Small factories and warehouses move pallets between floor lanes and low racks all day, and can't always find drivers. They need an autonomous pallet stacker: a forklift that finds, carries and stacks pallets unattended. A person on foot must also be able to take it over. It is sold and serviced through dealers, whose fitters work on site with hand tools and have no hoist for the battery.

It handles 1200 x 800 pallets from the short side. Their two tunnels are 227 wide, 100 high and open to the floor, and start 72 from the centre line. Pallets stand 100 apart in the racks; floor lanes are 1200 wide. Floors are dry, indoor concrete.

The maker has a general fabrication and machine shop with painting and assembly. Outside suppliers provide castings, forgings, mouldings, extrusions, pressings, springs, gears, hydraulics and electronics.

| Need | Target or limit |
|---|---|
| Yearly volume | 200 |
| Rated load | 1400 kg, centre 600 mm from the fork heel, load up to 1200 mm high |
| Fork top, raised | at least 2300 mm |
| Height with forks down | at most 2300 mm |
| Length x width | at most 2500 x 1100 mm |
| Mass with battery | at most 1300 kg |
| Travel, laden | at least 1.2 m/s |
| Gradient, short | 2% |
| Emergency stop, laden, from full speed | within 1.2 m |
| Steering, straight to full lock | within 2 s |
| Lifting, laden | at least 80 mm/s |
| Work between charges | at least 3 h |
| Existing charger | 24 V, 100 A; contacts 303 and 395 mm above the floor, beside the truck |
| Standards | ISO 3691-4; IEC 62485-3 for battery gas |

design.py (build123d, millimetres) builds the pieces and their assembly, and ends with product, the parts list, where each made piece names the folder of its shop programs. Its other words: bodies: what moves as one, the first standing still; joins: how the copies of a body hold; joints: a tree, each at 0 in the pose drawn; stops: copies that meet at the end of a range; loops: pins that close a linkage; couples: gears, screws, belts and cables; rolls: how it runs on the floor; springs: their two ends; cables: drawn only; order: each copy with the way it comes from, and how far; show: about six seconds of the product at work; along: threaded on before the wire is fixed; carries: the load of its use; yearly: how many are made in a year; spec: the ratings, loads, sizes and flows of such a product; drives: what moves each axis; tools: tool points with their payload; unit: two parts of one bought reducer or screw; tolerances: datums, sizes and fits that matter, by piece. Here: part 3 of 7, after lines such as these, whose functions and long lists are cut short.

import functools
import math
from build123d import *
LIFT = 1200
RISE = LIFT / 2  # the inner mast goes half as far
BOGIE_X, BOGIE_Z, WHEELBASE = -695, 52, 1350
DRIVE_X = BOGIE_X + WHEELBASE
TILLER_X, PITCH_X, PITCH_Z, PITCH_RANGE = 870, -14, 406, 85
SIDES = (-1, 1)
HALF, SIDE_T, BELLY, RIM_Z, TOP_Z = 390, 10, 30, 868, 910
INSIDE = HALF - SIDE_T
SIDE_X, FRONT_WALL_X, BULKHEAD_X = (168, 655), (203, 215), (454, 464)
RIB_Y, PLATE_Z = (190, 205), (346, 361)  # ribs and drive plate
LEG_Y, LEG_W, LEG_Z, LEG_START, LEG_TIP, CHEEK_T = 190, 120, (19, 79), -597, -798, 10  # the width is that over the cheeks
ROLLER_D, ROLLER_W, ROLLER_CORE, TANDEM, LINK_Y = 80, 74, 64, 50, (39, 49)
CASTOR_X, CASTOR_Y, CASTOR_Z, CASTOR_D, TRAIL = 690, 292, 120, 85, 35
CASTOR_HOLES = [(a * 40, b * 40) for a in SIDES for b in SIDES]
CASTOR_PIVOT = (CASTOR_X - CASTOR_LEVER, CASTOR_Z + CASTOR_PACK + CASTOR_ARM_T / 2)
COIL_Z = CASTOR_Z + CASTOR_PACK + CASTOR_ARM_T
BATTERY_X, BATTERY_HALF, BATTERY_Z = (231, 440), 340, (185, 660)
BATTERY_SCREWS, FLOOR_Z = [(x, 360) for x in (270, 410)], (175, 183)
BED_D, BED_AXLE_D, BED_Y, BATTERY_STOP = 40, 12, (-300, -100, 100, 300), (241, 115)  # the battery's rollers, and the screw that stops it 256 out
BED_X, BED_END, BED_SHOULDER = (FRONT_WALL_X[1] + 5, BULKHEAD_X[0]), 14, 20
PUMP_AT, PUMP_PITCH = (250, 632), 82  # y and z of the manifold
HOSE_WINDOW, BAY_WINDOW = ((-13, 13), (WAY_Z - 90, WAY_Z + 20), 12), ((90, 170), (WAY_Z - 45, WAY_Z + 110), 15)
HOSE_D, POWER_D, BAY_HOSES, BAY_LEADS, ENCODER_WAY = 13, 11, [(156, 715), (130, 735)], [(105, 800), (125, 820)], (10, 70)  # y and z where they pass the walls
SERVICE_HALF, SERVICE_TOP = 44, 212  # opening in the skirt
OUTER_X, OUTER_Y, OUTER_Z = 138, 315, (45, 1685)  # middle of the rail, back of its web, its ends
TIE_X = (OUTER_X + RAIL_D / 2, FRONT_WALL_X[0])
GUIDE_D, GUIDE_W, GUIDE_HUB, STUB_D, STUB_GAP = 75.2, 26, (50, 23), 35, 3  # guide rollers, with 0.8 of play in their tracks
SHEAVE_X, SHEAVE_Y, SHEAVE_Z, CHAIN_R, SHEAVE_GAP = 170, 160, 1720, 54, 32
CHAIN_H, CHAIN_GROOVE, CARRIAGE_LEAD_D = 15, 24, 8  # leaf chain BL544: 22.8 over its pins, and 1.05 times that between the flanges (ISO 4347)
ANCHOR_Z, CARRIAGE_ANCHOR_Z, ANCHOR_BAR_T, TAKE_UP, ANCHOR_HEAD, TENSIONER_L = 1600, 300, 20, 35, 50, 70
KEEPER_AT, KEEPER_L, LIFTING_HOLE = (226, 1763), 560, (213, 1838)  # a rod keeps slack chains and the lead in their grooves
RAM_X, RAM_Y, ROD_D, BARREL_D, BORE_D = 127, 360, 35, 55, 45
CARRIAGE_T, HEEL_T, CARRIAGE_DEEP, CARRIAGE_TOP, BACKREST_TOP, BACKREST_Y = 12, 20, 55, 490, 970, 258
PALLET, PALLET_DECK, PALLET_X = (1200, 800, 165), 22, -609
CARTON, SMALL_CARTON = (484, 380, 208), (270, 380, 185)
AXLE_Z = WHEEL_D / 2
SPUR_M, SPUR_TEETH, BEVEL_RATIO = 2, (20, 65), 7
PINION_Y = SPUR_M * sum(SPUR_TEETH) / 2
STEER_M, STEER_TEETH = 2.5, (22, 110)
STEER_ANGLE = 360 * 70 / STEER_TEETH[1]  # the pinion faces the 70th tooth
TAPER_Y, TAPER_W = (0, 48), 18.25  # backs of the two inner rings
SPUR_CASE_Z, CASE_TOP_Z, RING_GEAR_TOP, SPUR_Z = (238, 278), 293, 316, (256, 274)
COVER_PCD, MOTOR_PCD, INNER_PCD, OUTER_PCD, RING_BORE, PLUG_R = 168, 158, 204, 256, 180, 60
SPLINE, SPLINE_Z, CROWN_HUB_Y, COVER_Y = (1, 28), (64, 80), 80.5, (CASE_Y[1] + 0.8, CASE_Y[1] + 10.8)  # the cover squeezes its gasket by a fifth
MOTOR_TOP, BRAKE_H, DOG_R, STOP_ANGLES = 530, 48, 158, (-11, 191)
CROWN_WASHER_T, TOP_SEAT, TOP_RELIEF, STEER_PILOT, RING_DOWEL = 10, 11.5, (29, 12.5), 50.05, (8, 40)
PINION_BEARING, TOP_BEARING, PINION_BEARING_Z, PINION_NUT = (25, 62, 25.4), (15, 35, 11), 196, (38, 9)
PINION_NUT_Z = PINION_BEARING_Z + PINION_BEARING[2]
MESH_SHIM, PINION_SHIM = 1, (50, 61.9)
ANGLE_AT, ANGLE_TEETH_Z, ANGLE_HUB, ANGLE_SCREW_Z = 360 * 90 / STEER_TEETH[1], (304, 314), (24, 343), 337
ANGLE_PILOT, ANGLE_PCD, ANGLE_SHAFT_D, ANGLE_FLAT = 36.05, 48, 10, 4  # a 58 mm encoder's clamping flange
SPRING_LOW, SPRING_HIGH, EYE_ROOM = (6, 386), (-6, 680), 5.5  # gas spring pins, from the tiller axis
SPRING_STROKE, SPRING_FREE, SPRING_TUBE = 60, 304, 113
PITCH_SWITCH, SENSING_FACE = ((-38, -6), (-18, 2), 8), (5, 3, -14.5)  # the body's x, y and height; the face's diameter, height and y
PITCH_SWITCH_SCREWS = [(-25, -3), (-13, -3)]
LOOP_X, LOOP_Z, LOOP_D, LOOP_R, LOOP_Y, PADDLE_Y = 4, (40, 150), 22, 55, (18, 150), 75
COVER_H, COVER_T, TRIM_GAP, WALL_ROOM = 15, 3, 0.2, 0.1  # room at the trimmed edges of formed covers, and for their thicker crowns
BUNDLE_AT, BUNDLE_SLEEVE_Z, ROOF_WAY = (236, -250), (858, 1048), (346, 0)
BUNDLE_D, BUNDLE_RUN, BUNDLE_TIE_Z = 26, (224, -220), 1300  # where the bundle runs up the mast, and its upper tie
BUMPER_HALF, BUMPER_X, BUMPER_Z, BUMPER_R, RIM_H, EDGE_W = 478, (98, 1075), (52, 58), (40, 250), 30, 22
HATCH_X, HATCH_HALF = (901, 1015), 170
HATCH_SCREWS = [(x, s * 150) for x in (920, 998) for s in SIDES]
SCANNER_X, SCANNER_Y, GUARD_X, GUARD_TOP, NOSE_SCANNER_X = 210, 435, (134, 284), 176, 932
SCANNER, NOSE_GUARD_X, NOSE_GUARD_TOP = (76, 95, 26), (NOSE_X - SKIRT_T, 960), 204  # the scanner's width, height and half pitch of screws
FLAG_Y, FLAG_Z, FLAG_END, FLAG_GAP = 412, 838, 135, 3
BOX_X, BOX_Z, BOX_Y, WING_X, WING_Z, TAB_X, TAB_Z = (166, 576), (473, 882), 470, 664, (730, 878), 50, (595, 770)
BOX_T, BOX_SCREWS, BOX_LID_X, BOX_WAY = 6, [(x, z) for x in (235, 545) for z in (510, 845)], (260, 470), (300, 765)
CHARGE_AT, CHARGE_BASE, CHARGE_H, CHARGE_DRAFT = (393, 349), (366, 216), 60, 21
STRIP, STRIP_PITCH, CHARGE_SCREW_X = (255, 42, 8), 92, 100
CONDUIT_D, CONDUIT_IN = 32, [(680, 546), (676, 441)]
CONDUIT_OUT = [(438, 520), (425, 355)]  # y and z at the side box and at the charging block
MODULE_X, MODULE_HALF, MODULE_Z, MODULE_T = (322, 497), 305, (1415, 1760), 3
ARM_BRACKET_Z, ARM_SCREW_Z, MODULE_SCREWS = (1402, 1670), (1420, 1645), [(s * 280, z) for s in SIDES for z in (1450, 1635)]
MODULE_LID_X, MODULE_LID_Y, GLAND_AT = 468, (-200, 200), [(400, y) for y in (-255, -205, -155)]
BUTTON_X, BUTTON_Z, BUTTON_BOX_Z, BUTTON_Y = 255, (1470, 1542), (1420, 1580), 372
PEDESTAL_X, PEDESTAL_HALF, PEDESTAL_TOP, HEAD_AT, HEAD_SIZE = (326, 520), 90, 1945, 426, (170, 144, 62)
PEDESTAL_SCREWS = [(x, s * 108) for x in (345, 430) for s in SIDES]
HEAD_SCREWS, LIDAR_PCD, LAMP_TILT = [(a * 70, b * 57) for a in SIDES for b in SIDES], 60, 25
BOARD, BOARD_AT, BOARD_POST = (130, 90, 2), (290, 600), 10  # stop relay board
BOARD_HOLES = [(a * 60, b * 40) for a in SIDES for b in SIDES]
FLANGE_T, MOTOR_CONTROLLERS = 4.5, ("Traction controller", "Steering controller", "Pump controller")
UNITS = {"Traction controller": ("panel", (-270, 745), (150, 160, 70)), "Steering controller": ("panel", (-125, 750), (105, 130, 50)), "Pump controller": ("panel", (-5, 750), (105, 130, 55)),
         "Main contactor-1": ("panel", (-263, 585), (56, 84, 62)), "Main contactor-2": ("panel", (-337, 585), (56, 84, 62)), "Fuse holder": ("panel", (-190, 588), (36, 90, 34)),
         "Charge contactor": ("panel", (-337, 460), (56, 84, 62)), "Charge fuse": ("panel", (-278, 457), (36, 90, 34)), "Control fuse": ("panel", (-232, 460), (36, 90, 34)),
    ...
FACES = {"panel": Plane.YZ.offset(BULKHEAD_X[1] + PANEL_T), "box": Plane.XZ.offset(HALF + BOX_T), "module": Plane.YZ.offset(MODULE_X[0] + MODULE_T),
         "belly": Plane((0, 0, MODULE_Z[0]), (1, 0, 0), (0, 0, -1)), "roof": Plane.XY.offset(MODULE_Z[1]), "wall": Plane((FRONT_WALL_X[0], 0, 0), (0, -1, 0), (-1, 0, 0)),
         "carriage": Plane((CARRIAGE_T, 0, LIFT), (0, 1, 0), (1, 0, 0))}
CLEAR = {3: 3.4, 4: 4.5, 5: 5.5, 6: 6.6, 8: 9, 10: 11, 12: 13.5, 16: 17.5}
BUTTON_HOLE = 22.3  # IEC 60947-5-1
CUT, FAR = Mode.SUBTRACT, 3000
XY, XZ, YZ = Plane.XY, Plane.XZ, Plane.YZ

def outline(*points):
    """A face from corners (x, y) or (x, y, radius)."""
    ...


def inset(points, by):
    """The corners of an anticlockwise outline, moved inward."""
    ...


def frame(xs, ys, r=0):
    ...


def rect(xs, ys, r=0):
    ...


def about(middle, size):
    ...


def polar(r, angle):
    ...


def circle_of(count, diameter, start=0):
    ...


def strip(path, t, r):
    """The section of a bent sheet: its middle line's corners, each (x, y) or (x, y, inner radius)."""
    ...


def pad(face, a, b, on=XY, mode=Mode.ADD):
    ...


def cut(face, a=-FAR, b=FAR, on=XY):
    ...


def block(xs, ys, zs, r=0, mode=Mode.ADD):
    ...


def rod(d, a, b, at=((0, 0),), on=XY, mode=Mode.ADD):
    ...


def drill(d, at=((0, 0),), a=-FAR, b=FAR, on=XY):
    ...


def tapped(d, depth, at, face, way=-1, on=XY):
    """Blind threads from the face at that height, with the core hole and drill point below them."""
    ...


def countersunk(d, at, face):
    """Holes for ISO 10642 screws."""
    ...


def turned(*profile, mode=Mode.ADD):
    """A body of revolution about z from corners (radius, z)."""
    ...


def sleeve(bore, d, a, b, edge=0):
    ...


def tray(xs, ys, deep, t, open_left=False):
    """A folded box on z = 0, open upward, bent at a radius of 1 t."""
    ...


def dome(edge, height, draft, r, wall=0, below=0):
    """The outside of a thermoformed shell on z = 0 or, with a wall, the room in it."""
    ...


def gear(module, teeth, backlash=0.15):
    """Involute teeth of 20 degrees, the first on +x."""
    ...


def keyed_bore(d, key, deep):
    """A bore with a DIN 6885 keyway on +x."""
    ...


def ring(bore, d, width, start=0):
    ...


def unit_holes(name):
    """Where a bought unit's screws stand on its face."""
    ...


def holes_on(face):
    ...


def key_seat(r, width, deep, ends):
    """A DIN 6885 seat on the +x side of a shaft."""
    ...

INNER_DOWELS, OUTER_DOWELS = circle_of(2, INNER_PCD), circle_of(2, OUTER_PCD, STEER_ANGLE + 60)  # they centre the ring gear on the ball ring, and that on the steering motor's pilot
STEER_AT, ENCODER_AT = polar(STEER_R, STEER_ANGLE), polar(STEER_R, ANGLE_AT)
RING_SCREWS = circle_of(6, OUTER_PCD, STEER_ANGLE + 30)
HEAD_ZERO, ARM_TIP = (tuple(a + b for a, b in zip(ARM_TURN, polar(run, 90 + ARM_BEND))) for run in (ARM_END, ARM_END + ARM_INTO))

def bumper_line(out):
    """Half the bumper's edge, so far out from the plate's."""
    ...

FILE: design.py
def make_hatch():
    with BuildPart() as hatch:
        block(HATCH_X, (-HATCH_HALF, HATCH_HALF), (0, 4), 8)
        block((NOSE_GUARD_X[0] - 4, HATCH_X[0] + 1), about(0, 2 * SERVICE_HALF - 4), (0, 4))
        drill(CLEAR[5], HATCH_SCREWS + [(NOSE_SCANNER_X, s * SCANNER[2]) for s in SIDES])
    return hatch.part


def make_nose_guard():  # it stands in the skirt's service opening
    t, half = 4, SERVICE_HALF - 2
    x, top = NOSE_GUARD_X[0] + t / 2, NOSE_GUARD_TOP - t / 2
    with BuildPart() as guard:
        pad(strip([(x, BUMPER_Z[1] + 4), (x, top), (NOSE_GUARD_X[1], top)], t, t), -half, half, XZ)
    return guard.part


def make_box_back():  # x and y are the truck's x and z
    half = BOX_T / 2
    z0, z1 = BOX_Z[0] + 2.1 + half, BOX_Z[1] - 2.1 - half
    with BuildPart() as back:
        pad(strip([(z0, 50), (z0, half), (z1, half), (z1, 50)], BOX_T, BOX_T), BOX_X[0] + 8, BOX_X[1] - 8, YZ)
        drill(CLEAR[6], BOX_SCREWS)
        drill(36.3, [BOX_WAY])
        drill(5, holes_on("box"))
        drill(3, [(BOARD_AT[0] + u, BOARD_AT[1] + v) for u, v in BOARD_HOLES])
        drill(5, [(x, 28) for x in BOX_LID_X], on=XZ)
    return back.part


def make_box_lid():  # seen from inside: x runs against the truck's
    with BuildPart() as lid:
        tray((-BOX_X[1], -BOX_X[0]), BOX_Z, BOX_Y - HALF - 1, 2)
        drill(CLEAR[5], [(-x, BOX_Y - HALF - 28) for x in BOX_LID_X], on=XZ)
        cut(rect(about(CONDUIT_OUT[0][1], CONDUIT_D), (BOX_Y - CONDUIT_OUT[0][0] - CONDUIT_D / 2, 200), CONDUIT_D / 2), b=-BOX_X[1] + 10, on=YZ)  # the lid comes off past the conduit
        drill(12.5, [(FLAG_Z, BOX_Y - FLAG_Y)], -BOX_X[0] - 10, on=YZ)  # height switch
    return lid.part


def make_box_tab():
    with BuildPart() as tab:
        tray((-BOX_X[0], -TAB_X), TAB_Z, 70, 2, open_left=True)
    return tab.part


def make_box_wing():
    with BuildPart() as wing:
        pad(strip([(BOX_X[1] + 1, -HALF - 45), (BOX_X[1] + 1, -HALF - 21), (WING_X, -HALF - 21)], 2, 2), *WING_Z)
    return wing.part


def make_relay_board():
    with BuildPart() as board:
        block(about(0, BOARD[0]), about(0, BOARD[1]), (0, BOARD[2]))
        drill(3.2, BOARD_HOLES)
    return board.part


CHARGE_EDGE = frame(about(0, CHARGE_BASE[0]), about(0, CHARGE_BASE[1]), 32)
CHARGE_MOUNTS, CHARGE_STUDS = [(s * CHARGE_SCREW_X, 0) for s in SIDES], [(0, s * STRIP_PITCH / 2) for s in SIDES]
VENTS = [Plane((s * 63, 30 * math.tan(math.radians(CHARGE_DRAFT)) - CHARGE_BASE[1] / 2, 30), z_dir=(0, *polar(1, 180 - CHARGE_DRAFT))) for s in SIDES]
INSULATOR, STRIP_SUNK, STRIP_SLEEVE_D = (300, 156, 10), 5, 14


def make_charging_housing():
    with BuildPart() as housing:
        add(dome(CHARGE_EDGE, CHARGE_H, CHARGE_DRAFT, 7))
        add(dome(CHARGE_EDGE, CHARGE_H, CHARGE_DRAFT, 7, COVER_T, 1), mode=CUT)
        block(about(0, FAR), about(0, FAR), (0, TRIM_GAP), mode=CUT)
        drill(CLEAR[8], CHARGE_MOUNTS)
        drill(STRIP_SLEEVE_D + 0.5, CHARGE_STUDS)
        drill(CONDUIT_D, [(CONDUIT_OUT[1][1] - CHARGE_AT[1], CONDUIT_OUT[1][0] - HALF)], 100, on=YZ)
        for vent in VENTS:
            drill(20, a=-10, b=10, on=vent)
    return housing.part


def make_charging_insulator():
    with BuildPart() as plate:
        block(about(0, INSULATOR[0]), about(0, INSULATOR[1]), (0, INSULATOR[2]), 8)
        for _, y in CHARGE_STUDS:
            cut(rect(about(0, STRIP[0] + 0.6), about(y, STRIP[1] + 0.6), 3.3), INSULATOR[2] - STRIP_SUNK)
        drill(CLEAR[8], CHARGE_MOUNTS)
        drill(STRIP_SLEEVE_D + 0.5, CHARGE_STUDS)
        drill(5, [(0, 15)])  # the mark by which the truck is taught its charging place
    return plate.part


def make_charging_strip():
    with BuildPart() as bar:
        block(about(0, STRIP[0]), about(0, STRIP[1]), (0, STRIP[2]), 3)
        countersunk(8, [(0, 0)], STRIP[2])
    return bar.part


def make_strip_sleeve():  # takes the current and the screw's force through the plastics
    return ring(9, STRIP_SLEEVE_D, COVER_T + WALL_ROOM + INSULATOR[2] - STRIP_SUNK)


def make_charging_spacer():
    with BuildPart() as spacer:
        sleeve(10, 16, 0, CHARGE_H - COVER_T)
    return spacer.part


def module_bracket(s):
    y, x = s * (OUTER_Y + 2.5), MODULE_X[0] - 2.5
    with BuildPart() as bracket:
        pad(strip([(TIE_X[0] - 3, y), (x, y), (x, s * 260)], 5, 5), *ARM_BRACKET_Z)
        drill(CLEAR[8], [(sum(TIE_X) / 2, z) for z in ARM_SCREW_Z], on=XZ)
        drill(CLEAR[6], [p for p in MODULE_SCREWS if p[0] * s > 0], on=YZ)
        cut(rect(about(BUTTON_X, 64), (BUTTON_Z[0] - 28, BUTTON_Z[1] + 24), 8), on=XZ)
    return bracket.part


def make_module_bracket_near():
    return module_bracket(-1)


def make_module_bracket_far():
    return module_bracket(1)


def make_button_box():
    with BuildPart() as box:
        tray(about(0, 100), BUTTON_BOX_Z, BUTTON_Y - OUTER_Y - 5, 2)
        drill(BUTTON_HOLE, [(0, z) for z in BUTTON_Z])
    return box.part


BUZZER_AT, MODULE_WAY, MODULE_VENT = (395, 1486), (BUNDLE_RUN[1], 1480), (-275, 1712)


def make_module_case():  # x and y are the truck's y and z
    here = YZ.offset(MODULE_X[0]).location.inverse()
    local = lambda plane: Plane(here * plane.location)
    with BuildPart() as case:
        tray((-MODULE_HALF, MODULE_HALF), MODULE_Z, MODULE_X[1] - MODULE_X[0] - 15, MODULE_T)
        drill(8.7, MODULE_SCREWS)  # self-clinching nuts M6
        drill(6.4, holes_on("module"))  # and M5
        drill(36.3, [MODULE_WAY])
        drill(12.5, [MODULE_VENT])
        drill(6.4, holes_on("belly"), -5, 5, local(FACES["belly"]))
        drill(6.4, holes_on("roof") + PEDESTAL_SCREWS, -5, 5, local(FACES["roof"]))
        drill(20, [ROOF_WAY], -5, 5, local(FACES["roof"]))
        drill(6.4, [(MODULE_LID_X, y) for y in MODULE_LID_Y], on=local(XY))
        drill(BUTTON_HOLE, GLAND_AT, MODULE_Z[0] - 5, MODULE_Z[0] + 5, local(XY))
        drill(BUTTON_HOLE, [BUZZER_AT], 0, FAR, local(XZ))
    return case.part


def make_module_lid():
    with BuildPart() as lid:
        tray(about(0, 2 * MODULE_HALF + 4.4), (MODULE_Z[0] - 2.1, MODULE_Z[1] + 2.1), 45, 2)
        drill(CLEAR[5], [(y, MODULE_X[1] - MODULE_LID_X) for y in MODULE_LID_Y], on=XZ)
    return lid.part


def pedestal(s):
    y, low, top = PEDESTAL_HALF - 1.5, MODULE_Z[1] + 1.5, PEDESTAL_TOP - 1.5
    with BuildPart() as cheek:
        pad(strip([(s * (y + 32), low), (s * y, low), (s * y, top), (s * 45, top)], 3, 3), *PEDESTAL_X, YZ)
        cut(rect((446, FAR), (0, MODULE_Z[1] + 20), 5), on=XZ)  # clears the lid
        drill(CLEAR[5], PEDESTAL_SCREWS, b=low + 5)
        drill(CLEAR[5], [(HEAD_AT + u, v) for u, v in HEAD_SCREWS], top - 5)
    return cheek.part


def make_pedestal_near():
    return pedestal(-1)


def make_pedestal_far():
    return pedestal(1)


HEAD_POCKET, HEAD_BEVEL, HEAD_R = (118, 124, 54), 5, 22


def make_sensor_head():
    w, d, h = HEAD_SIZE
    with BuildPart() as head:
        block(about(0, w), about(0, d), (0, h), HEAD_R)
        chamfer(head.edges().group_by(Axis.Z)[-1], HEAD_BEVEL)
        cut(rect(about(0, HEAD_POCKET[0]), about(0, HEAD_POCKET[1]), 12), 0, HEAD_POCKET[2])
        tapped(5, 10, HEAD_SCREWS, 0, 1)
        drill(CLEAR[5], circle_of(4, LIDAR_PCD, 45))
        drill(20)
        tapped(6, 12, [(s * 14, 30) for s in SIDES], w / 2, -1, YZ)
    return head.part


def make_lamp_bracket():  # its upright leg bears on the head
    x = HEAD_AT + HEAD_SIZE[0] / 2 + 1.5
    top = (x, 2022)
    with BuildPart() as bracket:
        pad(strip([(x, PEDESTAL_TOP + 18), top, (x + polar(62, -10)[0], top[1] + polar(62, -10)[1])], 3, 3), -26, 26, XZ)
        drill(CLEAR[6], [(s * 14, PEDESTAL_TOP + 30) for s in SIDES], b=x + 5, on=YZ)
        drill(CLEAR[8], a=-5, b=5, on=LAMP)
    return bracket.part


LAMP = Plane((HEAD_AT + HEAD_SIZE[0] / 2 + 1.5 + polar(46, -10)[0], 0, 2022 + polar(46, -10)[1]), (polar(1, -10)[0], 0, polar(1, -10)[1]), (polar(1, 80)[0], 0, polar(1, 80)[1]))


# ---------------------------------------------------------------- Bought parts
def hexagon(across, a, b, on=XY, mode=Mode.ADD):
    pad(outline(*circle_of(6, across / math.cos(math.pi / 6))), a, b, on, mode)


@functools.cache
def screw(standard, d, length):
    with BuildPart() as part:
        tip = [(0, -length), (d / 2 - 0.6, -length), (d / 2, 0.6 - length)]
        if standard == "ISO10642":
            turned(*tip, (d / 2, -0.62 * d), (1.12 * d, 0), (0, 0))
            hexagon(0.62 * d, -0.35 * d, 0, mode=CUT)
        elif standard == "ISO7045":
            h = 0.74 * d
            turned(*tip, (d / 2, 0), (0.95 * d, 0), (0.95 * d, 0.45 * h), (0.57 * d, h), (0, h))
            for w, long in ((0.16 * d, d), (d, 0.16 * d)):  # cross recess
                block(about(0, w), about(0, long), (0.3 * h, h), mode=CUT)
        else:
            r, h = ({3: 5.5, 4: 7, 5: 8.5, 6: 10, 8: 13, 10: 16, 12: 18, 16: 24}[d] / 2, d) if standard == "ISO4762" else ({5: 9.5, 6: 10.5, 8: 14, 10: 17.5}[d] / 2, 0.55 * d)
            crown = [(r, 0.9 * h), (0.9 * r, h)] if standard == "ISO4762" else [(r, 0.2 * h), (0.8 * r, 0.7 * h), (0.45 * r, h)]
            turned(*tip, (d / 2, 0), (r, 0), *crown, (0, h))
            hexagon((0.8 if standard == "ISO4762" else 0.6) * d, 0.45 * h, h, mode=CUT)
    return part.part


def nut(d, across, h):
    with BuildPart() as part:
        hexagon(across, 0, h)
        drill(d)
    return part.part


def pin(d, length):
    with BuildPart() as part:
        turned((0, 0), (d / 2 - 0.5, 0), (d / 2, 1), (d / 2, length - 1), (d / 2 - 0.5, length), (0, length))
    return part.part


def spring_pin(d, wall, length):
    """ISO 8752, as it sits in its hole; free, it is 0.5 to 0.8 wider."""
    with BuildPart() as part:
        turned((d / 2 - wall, 0), (d / 2 - 0.6, 0), (d / 2, 2), (d / 2, length - 2), (d / 2 - 0.6, length), (d / 2 - wall, length))
        block((0, d), about(0, 0.12 * d), (0, length), mode=CUT)  # the slot lies in the line of the load
    return part.part


def circlip(groove, d, t):
    with BuildPart() as part:
        sleeve(groove, d, 0, t)
        block((0, d), about(0, groove / 5), (0, t), mode=CUT)
    return part.part


def key(width, high, length):
    with BuildPart() as part:
        pad(rect(about(0, width), (0, length), width / 2), 0, high, YZ)
    return part.part


def o_ring(bore, cord):
    with BuildPart() as part:
        Torus((bore + cord) / 2, cord / 2)
    return part.part


TAPER_ROLLER_BEARING_BORE = 35  # bore
TAPER_ROLLER_BEARING_OD = 72  # outside diameter
TAPER_ROLLER_BEARING_T = 18.25  # width in all, back to back
TAPER_ROLLER_BEARING_B = 17  # width of the inner ring
TAPER_ROLLER_BEARING_CW = 15  # width of the outer ring
TAPER_ROLLER_BEARING_RI = 1.5  # inner ring: corner radius at the back, smallest
TAPER_ROLLER_BEARING_RO = 1.5  # outer ring: corner radius at the back, smallest
TAPER_ROLLER_BEARING_ROLLER = 8.7  # roller diameter, middle
TAPER_ROLLER_BEARING_N = 17  # rollers
TAPER_ROLLER_BEARING_ANGLE = 13.856  # outer raceway from the axis
TAPER_ROLLER_BEARING_LEAN = 11.931  # roller axis from the shaft's axis
TAPER_ROLLER_BEARING_APEX = -117.359  # height where the cones meet
TAPER_ROLLER_BEARING_S = 129.395  # from there to the roller's middle


def make_taper_roller_bearing_outer_ring():
    slope = math.tan(math.radians(TAPER_ROLLER_BEARING_ANGLE))
    with BuildPart() as ring:
        Cylinder(TAPER_ROLLER_BEARING_OD / 2, TAPER_ROLLER_BEARING_CW, align=(Align.CENTER, Align.CENTER, Align.MIN))
        fillet(ring.edges().filter_by(GeomType.CIRCLE).sort_by(Axis.Z)[0], TAPER_ROLLER_BEARING_RO)
        Cone(0.04 - TAPER_ROLLER_BEARING_APEX * slope, 0.04 + (TAPER_ROLLER_BEARING_CW - TAPER_ROLLER_BEARING_APEX) * slope, TAPER_ROLLER_BEARING_CW, align=(Align.CENTER, Align.CENTER, Align.MIN), mode=Mode.SUBTRACT)
    return ring.part

def make_taper_roller_bearing_inner_ring():
    half = math.radians(TAPER_ROLLER_BEARING_ANGLE - TAPER_ROLLER_BEARING_LEAN)  # the roller's own taper
    slope = math.tan(math.radians(TAPER_ROLLER_BEARING_LEAN) - half)
    long = 0.68 * TAPER_ROLLER_BEARING_B
    low, high = TAPER_ROLLER_BEARING_T - 0.87 * TAPER_ROLLER_BEARING_B, TAPER_ROLLER_BEARING_T - 0.19 * TAPER_ROLLER_BEARING_B  # the raceway lies between two ribs
    r_low, r_high = (low - TAPER_ROLLER_BEARING_APEX) * slope + 0.05, (high - TAPER_ROLLER_BEARING_APEX) * slope + 0.05
    cage = (TAPER_ROLLER_BEARING_BORE + TAPER_ROLLER_BEARING_OD) / 4 + 0.2 * TAPER_ROLLER_BEARING_ROLLER
    flare = 0.41 * TAPER_ROLLER_BEARING_B * math.tan(math.radians(TAPER_ROLLER_BEARING_LEAN))
    with BuildPart() as ring:
        with Locations((0, 0, (low + high) / 2)):
            Cone(cage - flare, cage + flare, 0.82 * TAPER_ROLLER_BEARING_B)
            Cone(cage - flare - 0.12 * TAPER_ROLLER_BEARING_ROLLER, cage + flare - 0.12 * TAPER_ROLLER_BEARING_ROLLER, 0.82 * TAPER_ROLLER_BEARING_B, mode=Mode.SUBTRACT)
        with Locations(*[Rot(0, 0, 360 * k / TAPER_ROLLER_BEARING_N) * Pos(0, 0, TAPER_ROLLER_BEARING_APEX) * Rot(0, TAPER_ROLLER_BEARING_LEAN, 0) * Pos(0, 0, TAPER_ROLLER_BEARING_S) for k in range(TAPER_ROLLER_BEARING_N)]):
            Cone((TAPER_ROLLER_BEARING_S - long / 2) * math.tan(half), (TAPER_ROLLER_BEARING_S + long / 2) * math.tan(half), long)
        with BuildSketch(Plane.XZ):
            Polygon((TAPER_ROLLER_BEARING_BORE / 2, TAPER_ROLLER_BEARING_T - TAPER_ROLLER_BEARING_B), (r_low + 0.12 * TAPER_ROLLER_BEARING_ROLLER, TAPER_ROLLER_BEARING_T - TAPER_ROLLER_BEARING_B), (r_low + 0.12 * TAPER_ROLLER_BEARING_ROLLER, low), (r_low, low), (r_high, high),
                    (r_high + 0.35 * TAPER_ROLLER_BEARING_ROLLER, high), (r_high + 0.35 * TAPER_ROLLER_BEARING_ROLLER, TAPER_ROLLER_BEARING_T), (TAPER_ROLLER_BEARING_BORE / 2, TAPER_ROLLER_BEARING_T), align=None)
        revolve(axis=Axis.Z)
        fillet(ring.edges().filter_by(GeomType.CIRCLE).group_by(Axis.Z)[-1].sort_by(SortBy.RADIUS)[0], TAPER_ROLLER_BEARING_RI)
    return ring.part


ROD_SEAL_ID = 35  # rod diameter
ROD_SEAL_OD = 45  # groove diameter
ROD_SEAL_H = 7  # height of the seal


def make_rod_seal_seal():
    r, w = ROD_SEAL_ID / 2, (ROD_SEAL_OD - ROD_SEAL_ID) / 2
    m = r + w / 2
    with BuildPart() as seal:
        with BuildSketch(Plane.XZ):
            with BuildLine():  # heel, outer lip, the open U, inner lip; the flanks stand back behind the lips
                Polyline((m, 0.55 * ROD_SEAL_H), (m - 0.2 * w, ROD_SEAL_H), (r + 0.12 * w, ROD_SEAL_H), (r, 0.82 * ROD_SEAL_H), (r + 0.05 * w, 0.4 * ROD_SEAL_H), (r + 0.02 * w, 0.06 * ROD_SEAL_H), (r + 0.07 * w, 0),
                         (r + 0.93 * w, 0), (r + 0.98 * w, 0.06 * ROD_SEAL_H), (r + 0.95 * w, 0.4 * ROD_SEAL_H), (r + w, 0.82 * ROD_SEAL_H), (r + 0.88 * w, ROD_SEAL_H), (m + 0.2 * w, ROD_SEAL_H), (m, 0.55 * ROD_SEAL_H))
            make_face()
            fillet(vertices().sort_by(lambda v: abs(v.X - m) + abs(v.Z - 0.55 * ROD_SEAL_H))[0], 0.1 * w)
        revolve(axis=Axis.Z)
    return seal.part


def make_guide_roller():
    with BuildPart() as roller:
        turned((GUIDE_HUB[0] / 2 + 0.05, 0), (GUIDE_D / 2, 0, 1.5), (GUIDE_D / 2, GUIDE_W, 1.5), (GUIDE_HUB[0] / 2 + 0.05, GUIDE_W))
    return roller.part


def make_crown_wheel():
    cone, hub = lambda r: (r, PINION_Y - r / BEVEL_RATIO - 0.2), TAPER_Y[1] + MESH_SHIM
    with BuildPart() as crown:
        turned((13, hub + 2), (18, hub + 2), (18, hub), (24, hub), (24, 55), (69, 55), cone(69), cone(48), (44, 72), (24, 72), (24, CROWN_HUB_Y), (13, CROWN_HUB_Y))
        cut(gear(*SPLINE, backlash=0.05))
    return crown.part


def make_bevel_pinion():
    cone, seat, r, top = lambda r: (r / BEVEL_RATIO, AXLE_Z + r), PINION_BEARING_Z, PINION_BEARING[0] / 2, SPUR_CASE_Z[1] + TOP_BEARING[2] - 0.5
    collar, thread_end = seat - 8, PINION_NUT_Z + PINION_NUT[1] + 2
    with BuildPart() as pinion:
        turned((0, AXLE_Z + 48), cone(48), cone(69), (cone(69)[0], collar, 3), (16, collar), (16, seat), (r, seat, 1), (r, thread_end), (11.5, thread_end + 1), (11.5, SPUR_CASE_Z[0]), (10, SPUR_CASE_Z[0]),
               (10, SPUR_Z[1]), (9.5, SPUR_Z[1]), (9.5, SPUR_Z[1] + 1.3), (10, SPUR_Z[1] + 1.3), (10, SPUR_CASE_Z[1]), (TOP_BEARING[0] / 2, SPUR_CASE_Z[1]), (TOP_BEARING[0] / 2, top), (0, top))
        key_seat(10, 6, 3.5, (SPUR_Z[0] - 2, SPUR_Z[0] + 16))
    return pinion.part


def make_pinion_bearing_inner():
    r, wide = PINION_BEARING[0] / 2, PINION_BEARING[2]
    with BuildPart() as race:
        turned((r, 0, 1.1), (20, 0), (20, wide), (r, wide, 1.1))
    return race.part


def make_pinion_nut():  # KMK 5: its grub screw presses a threaded steel insert on the shaft's thread, and so locks it both ways
    d, high = PINION_NUT
    with BuildPart() as part:
        sleeve(PINION_BEARING[0], d, 0, high, 1)
        with PolarLocations(d / 2, 4):
            Box(4, 5, 3 * high, mode=CUT)
    return part.part


def make_plug(breather=False):
    with BuildPart() as plug:
        rod(12, -10, 0)
        hexagon(17, 0, 5)
        if breather:
            rod(13, 5, 12)
    return plug.part


def make_traction_motor():
    with BuildPart() as motor:
        fins = [(r, z + dz) for z in range(335, 440, 12) for r, dz in ((63, 0), (67.5, 0), (67.5, 5), (63, 5))]
        turned((12.55, CASE_TOP_Z - 5), (29.98, CASE_TOP_Z - 5), (29.98, CASE_TOP_Z), (88, CASE_TOP_Z), (88, CASE_TOP_Z + 12), (63, CASE_TOP_Z + 12), *fins, (63, 445), (67.5, 445), (67.5, MOTOR_TOP), (9.55, MOTOR_TOP),
               (9.55, MOTOR_TOP - 30), (38, MOTOR_TOP - 30), (38, 325), (12.55, 325))
        block((-98, -60), about(0, 70), (455, 515), 5)  # terminal box
        drill(CLEAR[8], circle_of(4, MOTOR_PCD, 45), b=CASE_TOP_Z + 12)
        tapped(6, 14, circle_of(3, 112), MOTOR_TOP)
    return motor.part


def make_traction_rotor():
    low = SPUR_Z[0] - 1
    with BuildPart() as rotor:
        turned((0, low + 0.5), (9.5, low + 0.5), (9.5, low + 20), (12.5, low + 20), (12.5, 325.1), (37.6, 325.1), (37.6, MOTOR_TOP - 30.1), (9.5, MOTOR_TOP - 30.1), (9.5, MOTOR_TOP + BRAKE_H - 4), (5, MOTOR_TOP + BRAKE_H - 4), (5, MOTOR_TOP + BRAKE_H + 15), (0, MOTOR_TOP + BRAKE_H + 15))
        key_seat(9.5, 6, 3.5, (low + 1, low + 19))
        key_seat(9.5, 6, 3.5, (MOTOR_TOP + 1, MOTOR_TOP + 19))
        tapped(6, 16, [(0, 0)], low + 0.5, 1)
    return rotor.part


def make_brake():
    with BuildPart() as brake:
        turned((46, 0), (64, 0), (64, 8), (61, 8), (61, 16), (64, 16), (64, BRAKE_H), (12, BRAKE_H), (12, 20), (46, 20))
        drill(CLEAR[6], circle_of(3, 112))
        tapped(4, 10, circle_of(2, 46, 90), BRAKE_H)
    return brake.part


def make_brake_disc():
    with BuildPart() as disc:
        rod(90, 0.3, 19.7)
        keyed_bore(19, 6, 2.8)
    return disc.part


def make_motor_encoder():
    with BuildPart() as encoder:
        turned((5.1, 0), (29, 0), (29, 22, 2), (0, 22), (0, 17), (5.1, 17))
        rod(12, -40, -25, [(0, 11)], YZ)  # socket
        drill(CLEAR[4], circle_of(2, 46, 90))
    return encoder.part


def make_ball_ring_inner():
    with BuildPart() as race:
        turned((RING_BORE / 2, 0), (113.4, 0), (113.4, 9), (118.4, 15), (113.4, 21), (113.4, 28), (RING_BORE / 2, 28))
        drill(CLEAR[8], circle_of(8, INNER_PCD, 22.5))
        drill(RING_DOWEL[0], INNER_DOWELS)
    return race.part


def make_ball_ring_outer():
    with BuildPart() as race:
        turned((113.5, 2), (140, 2), (140, 30), (113.5, 30), (113.5, 21), (118.5, 15), (113.5, 9))
        drill(10, RING_SCREWS)
        drill(RING_DOWEL[0], OUTER_DOWELS)
    return race.part


def make_steering_motor():
    with BuildPart() as motor:
        block(about(0, 88), about(0, 88), (0, 10), 8)
        turned((0, -12), (25, -12), (25, 0), (39, 0), (39, 100), (0, 100))
        block(about(0, 70), about(0, 70), (100, 220), 14)
        rod(62, 220, 250)  # absolute encoder
        block((34, 50), about(0, 26), (185, 215))  # socket
        drill(19.1, b=60)
        drill(24.1, b=30)
        drill(50.2, a=29.9, b=45.1)
        drill(CLEAR[6], circle_of(4, 100, 45))
    return motor.part


def make_steering_shaft():
    low = CASE_TOP_Z + 1.5 - PLATE_Z[1]
    with BuildPart() as shaft:
        rod(19, low + 0.5, 59.9)
        rod(24, low + 21, 30)
        rod(50, 30, 45)  # planet carrier
        key_seat(9.5, 6, 3.5, (low + 1, low + 19))
        tapped(6, 16, [(0, 0)], low + 0.5, 1)
    return shaft.part


def make_steering_encoder():
    with BuildPart() as encoder:
        turned((0, -10), (18, -10), (18, 0), (29, 0), (29, 60, 3), (0, 60))
        rod(14, 25, 42, [(0, 45)], YZ)  # socket
        drill(ANGLE_SHAFT_D + 0.1, b=30)
        drill(16.1, a=9.9, b=20.1)
        tapped(4, 8, circle_of(3, ANGLE_PCD), 0, 1)
    return encoder.part


def make_encoder_shaft():
    with BuildPart() as shaft:
        rod(ANGLE_SHAFT_D - 0.02, -30, 29.9)
        rod(16, 10, 20)
        block((ANGLE_FLAT, ANGLE_SHAFT_D), about(0, ANGLE_SHAFT_D), (-30, -14), mode=CUT)
    return shaft.part


def barrel_sensor(d, length):
    with BuildPart() as sensor:
        turned((0, 0), (d / 2, 0), (d / 2, -length), (4, -length), (4, -length - 10), (0, -length - 10))
    return sensor.part


def make_castor_plate():
    with BuildPart() as plate:
        block(about(0, 104), about(0, 104), (-6, 0), 8)
        turned((0, -6), (12, -6), (12, -20.1), (18, -20.1), (18, -24), (0, -24))
        drill(CLEAR[8], CASTOR_HOLES)
    return plate.part


def make_castor_fork():
    axle = CASTOR_D / 2 - CASTOR_Z
    with BuildPart() as fork:
        sleeve(24.1, 64, -20, -6.05)
        for s in SIDES:
            pad(outline((-18, -16), (18, -16), (TRAIL + 20, axle - 14, 12), (TRAIL - 14, axle - 14, 10)), *sorted((s * 25, s * 29)), XZ)
        rod(12, -29, 29, [(TRAIL, axle)], XZ)
    return fork.part


def shoulder_screw(length):  # ISO 7379, 10 with a thread M8
    with BuildPart() as part:
        turned((0, -13), (3.4, -13), (4, -12.4), (4, -2), (3.1, -2), (3.1, 0), (5, 0), (5, length), (8, length), (8, length + 6.4), (7.4, length + 7), (0, length + 7))
        hexagon(5, length + 3, length + 7, mode=CUT)
    return part.part


def make_bed_axle():
    with BuildPart() as axle:
        rod(BED_AXLE_D, *BED_X)
        tapped(8, 18, [(0, 0)], BED_X[0], 1)
        tapped(8, 18, [(0, 0)], BED_X[1])
    return axle.part


def make_battery():
    with BuildPart() as battery:
        block(BATTERY_X, (-BATTERY_HALF, BATTERY_HALF), (BATTERY_Z[0], BATTERY_Z[1]), 8)
        block(BATTERY_X, (BATTERY_HALF - 16, INSIDE - 4), (FLOOR_Z[1], FLOOR_Z[1] + 8), 8)
        pad(rect((275, 395), (BATTERY_HALF - 10, INSIDE - 2), 12) - rect((285, 385), (0, INSIDE - 12), 4), 540, 560)  # handle
        block((330, 400), (-20, 70), (BATTERY_Z[1], BATTERY_Z[1] + 34), 6)  # 320 A plug
        for s in SIDES:
            pad(rect((305, 375), (BATTERY_Z[1] - 5, BATTERY_Z[1] + 40), 4), s * 270 - 3, s * 270 + 3, XZ)  # lifting eyes
        drill(24, [(340, BATTERY_Z[1] + 20)], 200, 300, XZ)
        drill(24, [(340, BATTERY_Z[1] + 20)], -300, -200, XZ)
        drill(CLEAR[8], BATTERY_SCREWS)
        tapped(12, 24, [BATTERY_STOP], BATTERY_Z[1])
    return battery.part


def make_pump_manifold():  # the power unit's pieces: x out from the bulkhead, about the manifold's middle
    with BuildPart() as manifold:
        block((0, 130), about(0, 122), about(0, 38))
        tapped(10, 20, [(s * PUMP_PITCH / 2, 0) for s in SIDES], 0, 1, YZ)
        rod(34, -112, -61, [(70, 0)], XZ)  # lowering valve
        block((62, 118), (-106, -61), about(0, 26), 4)  # tee on the G3/8 port
        rod(16, 0, 30, [(x, -94) for x in (75, 105)])
    return manifold.part


def make_pump_tank():
    with BuildPart() as tank:
        block((3, 138), about(0, 240), (-257, -45))
        fillet(tank.edges(), 14)
        rod(118, -50, -19, [(70, 0)])
        rod(30, -50, -24, [(40, 95)])  # filler
    return tank.part


def make_pump_motor():
    with BuildPart() as motor:
        rod(114, 19, 189, [(70, 0)])
        chamfer(motor.edges().sort_by(Axis.Z)[-1], 10)
        block((50, 90), (-70, -50), (110, 150))  # terminals
    return motor.part


def make_port_elbow():  # M14 x 1.5 with a captive seal; the hose-burst valve is in it
    with BuildPart() as elbow:
        rod(14, -12, 1, on=YZ)
        hexagon(17, 0, 8, YZ)
        block((8, 33), about(0, 21), about(0, 21), 3)
        rod(17, 0, 34, [(23, 0)])
        drill(5, a=-12, b=24, on=YZ)
        drill(7, [(23, 0)], -4)
    return elbow.part


def make_bleed_valve():  # taper thread M6
    with BuildPart() as valve:
        rod(6, -7, 1, on=YZ)
        block((1, 13), about(0, 11), about(0, 11), 2)
        rod(7, -24, 0, [(7.5, 0)])
    return valve.part


def make_cable_lug():
    with BuildPart() as lug:
        block((-9, 16), about(0, 18), (0, 2.5), 4)
        rod(10, 12, 34, [(0, 5)], YZ)
        drill(8.4)
    return lug.part


def lock_nut(d, across, h):
    with BuildPart() as part:
        hexagon(across, 0, 0.85 * d)
        rod(across - 1, 0.85 * d, h)
        drill(d)
    return part.part


def make_chain_keeper():
    with BuildPart() as keeper:
        rod(10, -KEEPER_L, 0)
    return keeper.part


def edge_guard(xs, ys, r, t):
    """A rubber U profile round a window in a plate that lies from z = 0 to t."""
    window = frame(xs, ys, r)
    with BuildPart() as guard:
        pad(outline(*window), 0, t)
        for z in (-2, t):
            pad(outline(*inset(window, -3)), z, z + 2)
        cut(outline(*inset(window, 2)))
    return guard.part


def make_bay_grommet():  # its membrane keeps the battery's gas from the contactors and the pump motor
    t = BULKHEAD_X[1] - BULKHEAD_X[0]
    with BuildPart() as plate:
        add(edge_guard(*BAY_WINDOW, t))
        pad(rect(*BAY_WINDOW), *about(t / 2, 2))
        drill(HOSE_D, BAY_HOSES)
        drill(POWER_D, BAY_LEADS)
    return plate.part


def make_chain_anchor():  # its head stands on z = 0
    with BuildPart() as anchor:
        rod(16, -TAKE_UP - 50, 0)
        block(about(0, 22), about(0, 24), (0, ANCHOR_HEAD), 4)
        rod(6, -17, 17, [(0, ANCHOR_HEAD - 9)], XZ)  # the chain's pin
    return anchor.part


def make_cable_tensioner():
    with BuildPart() as tensioner:
        rod(16, 0, 18)
        hexagon(24, -8, 0)
        rod(22, -TENSIONER_L, -8)
        drill(CARRIAGE_LEAD_D + 0.4)
    return tensioner.part


def make_pitch_switch():
    (xs, ys, high), (d, proud, y) = PITCH_SWITCH, SENSING_FACE
    with BuildPart() as switch:
        block(xs, ys, (0, high), 2)
        rod(d, high, high + proud, [(PITCH_X, y)])
        drill(CLEAR[3], PITCH_SWITCH_SCREWS)
    return switch.part


def spring_eye(way):
    rod(16, -5, 5, on=XZ)
    block(about(0, 12.8), about(0, 10), (0, 24 * way))
    drill(8.1, on=XZ)


def make_spring_tube():  # the gas spring lies along z, down from its upper eye
    with BuildPart() as tube:
        spring_eye(-1)
        rod(22, -24 - SPRING_TUBE, -24)
        drill(10.2, a=-24 - SPRING_TUBE, b=-30)
    return tube.part


def make_spring_rod():  # up from its lower eye
    with BuildPart() as bar:
        spring_eye(1)
        rod(10, 24, SPRING_FREE - SPRING_STROKE - 32)
    return bar.part


def puck(d, t):
    with BuildPart() as part:
        rod(d, 0, t)
    return part.part


def make_paddle():
    with BuildPart() as paddle:
        pad(outline((-44, 8, 5), (-16, -17, 14), (17, -17, 15), (17, 22, 12), (-40, 24, 6)), -10, 10, XZ)
        drill(LOOP_D, on=XZ)
    return paddle.part


def snap_stem(wall, deep):
    """Four fingers below z = 0 that catch behind a wall, in a hole of 20."""
    turned((8.7, 0), (9.95, 0), (9.95, -wall), (10.5, -wall), (9.4, -deep), (8.7, -deep))
    for xs, ys in ((2, 24), (24, 2)):
        block(about(0, xs), about(0, ys), (-deep, -0.5), mode=CUT)


def make_vent_plug():
    with BuildPart() as plug:
        turned((0, 0), (15, 0), (15, 8), (10, 9), (9, 15), (0, 15))
        snap_stem(COVER_T + 0.6, 9)
    return plug.part


def set_screw(d, length):
    with BuildPart() as part:
        turned((0, 0), (0, -length), (0.35 * d, -length), (d / 2, 0.15 * d - length), (d / 2, 0))
        hexagon(d / 2, -0.6 * d, 0, mode=CUT)
    return part.part


def make_lid_knob():
    with BuildPart() as knob:
        turned((0, -10), (1.9, -10), (2.5, -9.4), (2.5, 0), (6, 0), (6, 6), (12.5, 8, 1), (12.5, 17, 2), (0, 17))
        drill(6, circle_of(7, 28), 5)
    return knob.part


def grommet(hole, bore, t, lip=2.5):
    rim = hole / 2 + lip
    with BuildPart() as part:
        turned((bore / 2, 2), (rim, 2, 0.8), (rim, 0), (hole / 2, 0), (hole / 2, -t), (rim, -t), (rim, -t - 2, 0.8), (bore / 2, -t - 2))
    return part.part


def flanged_nut(d, shank, deep, collar, high):
    """A rivet or clinch nut with its collar on z = 0."""
    with BuildPart() as part:
        turned((d / 2, -deep), (shank / 2, -deep), (shank / 2, 0), (collar / 2, 0), (collar / 2, high), (d / 2, high))
    return part.part


def make_belly_switch():
    with BuildPart() as switch:
        block((-26, 28), about(0, 62), (0, 28), 14)
        fillet(switch.edges().group_by(Axis.Z)[-1], 12)
        snap_stem(4.2, 16)
    return switch.part


def panel_part(d, deep, *head):
    """A control with its collar on z = 0 and a round body behind the panel."""
    with BuildPart() as part:
        turned((0, -deep), (d / 2, -deep), (d / 2, 0), *head, (0, head[-1][1]))
    return part.part


def make_key_switch():
    with BuildPart() as switch:
        add(panel_part(22, 45, (15, 0), (15, 8), (10, 12)))
        pad(rect(about(0, 22), (11, 38), 6), -1.2, 1.2, XZ)
    return switch.part


def studs(name):
    """The power terminals on a bought unit's face: a motor controller's five in a row, or a lower and an upper one."""
    w, h, _ = UNITS[name][2]
    if name in MOTOR_CONTROLLERS:
        return [(k * (w - 30) / 4, h / 2 - 26) for k in range(-2, 3)]
    return [(0, s * (h / 2 - 26)) for s in SIDES]


def electric_unit(name):
    """A housing on a flange with its screw holes, studs or a row of sockets, and fins if it is a controller, the computer or the DC converter."""
    _, (u, v), (w, h, deep) = UNITS[name]
    with BuildPart() as unit:
        block(about(0, w), about(0, h), (0, FLANGE_T), 4)
        block(about(0, w), about(0, h - 28), (FLANGE_T, deep - 6), 5)
        if any(kind in name.lower() for kind in ("contactor", "fuse", "relay")):
            rod(10, deep - 6, deep, studs(name))
        elif name in ("Horn", "Pallet camera"):
            rod(w - 20, deep - 6, deep)
        else:
            block(about(0, w - 24), (20 - h / 2, 36 - h / 2), (deep - 6, deep), 2)
            for k in range(int((w - 10) / 14) * ("controller" in name or name in ("Computer", "DC converter"))):
                block(about(14 * k + 12 - w / 2, 3), (44 - h / 2, h / 2 - (38 if name in MOTOR_CONTROLLERS else 18)), (deep - 6, deep))
        if name in MOTOR_CONTROLLERS:
            rod(12, deep - 6, deep, studs(name))
        if name == "Pallet camera":
            rod(30, -CARRIAGE_T + 2, 0)
        if name == "Navigation camera":
            rod(36, w / 2, w / 2 + 14, [(s * 26, 80) for s in SIDES], YZ)
        drill(CLEAR[5], [(a - u, b - v) for a, b in unit_holes(name)])
    return unit.part


def scanner(w, h, pitch):
    with BuildPart() as part:
        block(about(0, w), about(0, w), (0, 0.6 * h), 6)
        turned((0, 0.6 * h), (0.36 * w, 0.6 * h), (0.44 * w, 0.9 * h), (0.47 * w, 0.9 * h), (0.47 * w, h, 2), (0, h))
        tapped(5, 10, [(s * pitch, 0) for s in SIDES], 0, 1)
    return part.part


def make_lidar():
    with BuildPart() as lidar:
        turned((0, 0), (45, 0), (45, 60, 5), (0, 60))
        tapped(5, 10, circle_of(4, LIDAR_PCD, 45), 0, 1)
    return lidar.part


def make_spot_lamp():  # it hangs under its stud's face, z = 0
    with BuildPart() as lamp:
        rod(20, -12, 0)
        rod(50, -16, 42, [(0, -31)], YZ.rotated((0, LAMP_TILT - 10, 0)))
        block(about(0, 200), about(0, 200), (0, 50), mode=CUT)
        tapped(8, 12, [(0, 0)], 0)
    return lamp.part


def make_safety_edge():
    start, front, nose = bumper_line(EDGE_W / 2)
    half = [start, (*front, BUMPER_R[0]), (*nose, BUMPER_R[1])]
    with BuildPart() as edge:
        pad(strip(half + [(p[0], -p[1], *p[2:]) for p in reversed(half)], EDGE_W, 0), BUMPER_Z[0] - RIM_H - 2, BUMPER_Z[1])
        fillet([e for e in edge.edges().filter_by(XY) if abs(abs(e.center().Y) - start[1]) > 0.1], 9)
    return edge.part


def conduit_line(k):
    (x, z), (y, z0) = CONDUIT_IN[k], CONDUIT_OUT[k]
    return [((568, 552)[k], -y, z0), ((625, 602)[k], -y, z0), (x, -438, z), (x, -HALF - 6, z)]


def conduit(k):
    with BuildPart() as hose:
        with BuildLine() as path:
            FilletPolyline(*conduit_line(k), radius=25)
        with BuildSketch(Plane(conduit_line(k)[0], z_dir=(1, 0, 0))):
            Circle(CONDUIT_D / 2)
            Circle(CONDUIT_D / 2 - 2.5, mode=CUT)
        sweep(path=path.wire())
    return hose.part


def cable_tie(d):
    with BuildPart() as tie:
        sleeve(d, d + 3, 0, 7.6)
        block(about(0, 10), (-d / 2 - 6, -d / 2 - 0.5), (0, 7.6), 1.5)
    return tie.part


def make_standoff():
    with BuildPart() as post:
        hexagon(5.5, 0, BOARD_POST)
        rod(3, -3.5, 0)
        drill(3, a=3)
    return post.part


def make_pallet():
    length, width, high = PALLET
    with BuildPart() as pallet:
        block(about(0, length), about(0, width), (0, high), 25)
        for s in SIDES:
            cut(rect((s * 65, s * 300), (-20, high - PALLET_DECK), 8), on=YZ)
            cut(rect((s * 85, s * 425), (18, high - PALLET_DECK - 3), 14), on=XZ)
    return pallet.part


def make_cartons():  # stretch-wrapped into one load
    with BuildPart() as load:
        for size, count, z in ((CARTON, 2, 0), (CARTON, 2, CARTON[2]), (SMALL_CARTON, 3, 2 * CARTON[2])):
            with BuildPart(mode=Mode.PRIVATE) as one:
                Box(*size, align=(Align.CENTER, Align.CENTER, Align.MIN))
                chamfer(one.edges(), 5)
            with Locations((-30 * (count - 2), 0, z)), GridLocations(size[0], size[1], count, 2):
                add(one.part)
    return load.part


# ---------------------------------------------------------------- Places
X, Y, Z = Vector(1, 0, 0), Vector(0, 1, 0), Vector(0, 0, 1)
HERE, INNER, CARRIAGE = Location(), Pos(0, 0, RISE), Pos(0, 0, LIFT)
DRIVE, TILLER = Pos(DRIVE_X, 0, 0), Pos(TILLER_X, 0, 0)
AXLE = Plane((DRIVE_X, 0, AXLE_Z), -X, Y).location
STEERING = DRIVE * Pos(*STEER_AT, PLATE_Z[1]) * Rot(0, 0, STEER_ANGLE)
STEER_PINION = STEERING * Rot(0, 0, 180 / STEER_TEETH[0])
ENCODER = DRIVE * Pos(*ENCODER_AT, PLATE_Z[1]) * Rot(0, 0, ANGLE_AT)
ENCODER_SHAFT = ENCODER * Rot(0, 0, 180 / STEER_TEETH[0])
MOTOR_SHAFT, PINION_SHAFT = DRIVE * Rot(0, 0, 90), DRIVE * Pos(0, PINION_Y, 0) * Rot(0, 0, 90)
HEAD = TILLER * Pos(HEAD_ZERO[0], 0, HEAD_ZERO[1])
SPRING_TILT = Rot(0, math.degrees(math.atan2(SPRING_HIGH[0] - SPRING_LOW[0], SPRING_HIGH[1] - SPRING_LOW[1])), 0)
CHARGER, INSULATOR_Z = Plane((CHARGE_AT[0], -HALF, CHARGE_AT[1]), X, -Y).location, CHARGE_H + WALL_ROOM
PUMP = Pos(BULKHEAD_X[1], *PUMP_AT)
ROLLERS = [(BOGIE_X + a * TANDEM, s * LEG_Y, ROLLER_D / 2) for s in SIDES for a in SIDES]
RAMS = [Pos(RAM_X, s * RAM_Y, 0) for s in SIDES]
SHEAVES = [(SHEAVE_X, s * SHEAVE_Y, SHEAVE_Z + RISE) for s in SIDES]
CASTORS = [Pos(CASTOR_X, s * CASTOR_Y, CASTOR_Z) for s in SIDES]
CASTOR_PIVOTS = [Pos(CASTOR_PIVOT[0], s * CASTOR_Y, CASTOR_PIVOT[1]) for s in SIDES]
COILS = [Pos(CASTOR_X, s * CASTOR_Y, COIL_Z) for s in SIDES]
CABLE_PULLEY = (SHEAVE_X, 0, SHEAVE_Z + RISE)
ANCHOR_BARS = [Pos(SHEAVE_X + CHAIN_R, 0, ANCHOR_Z), CARRIAGE * Pos(SHEAVE_X - CHAIN_R, 0, CARRIAGE_ANCHOR_Z)]
ANCHOR_HOLES = [bar * Pos(0, s * SHEAVE_Y, 0) for bar in ANCHOR_BARS for s in SIDES]
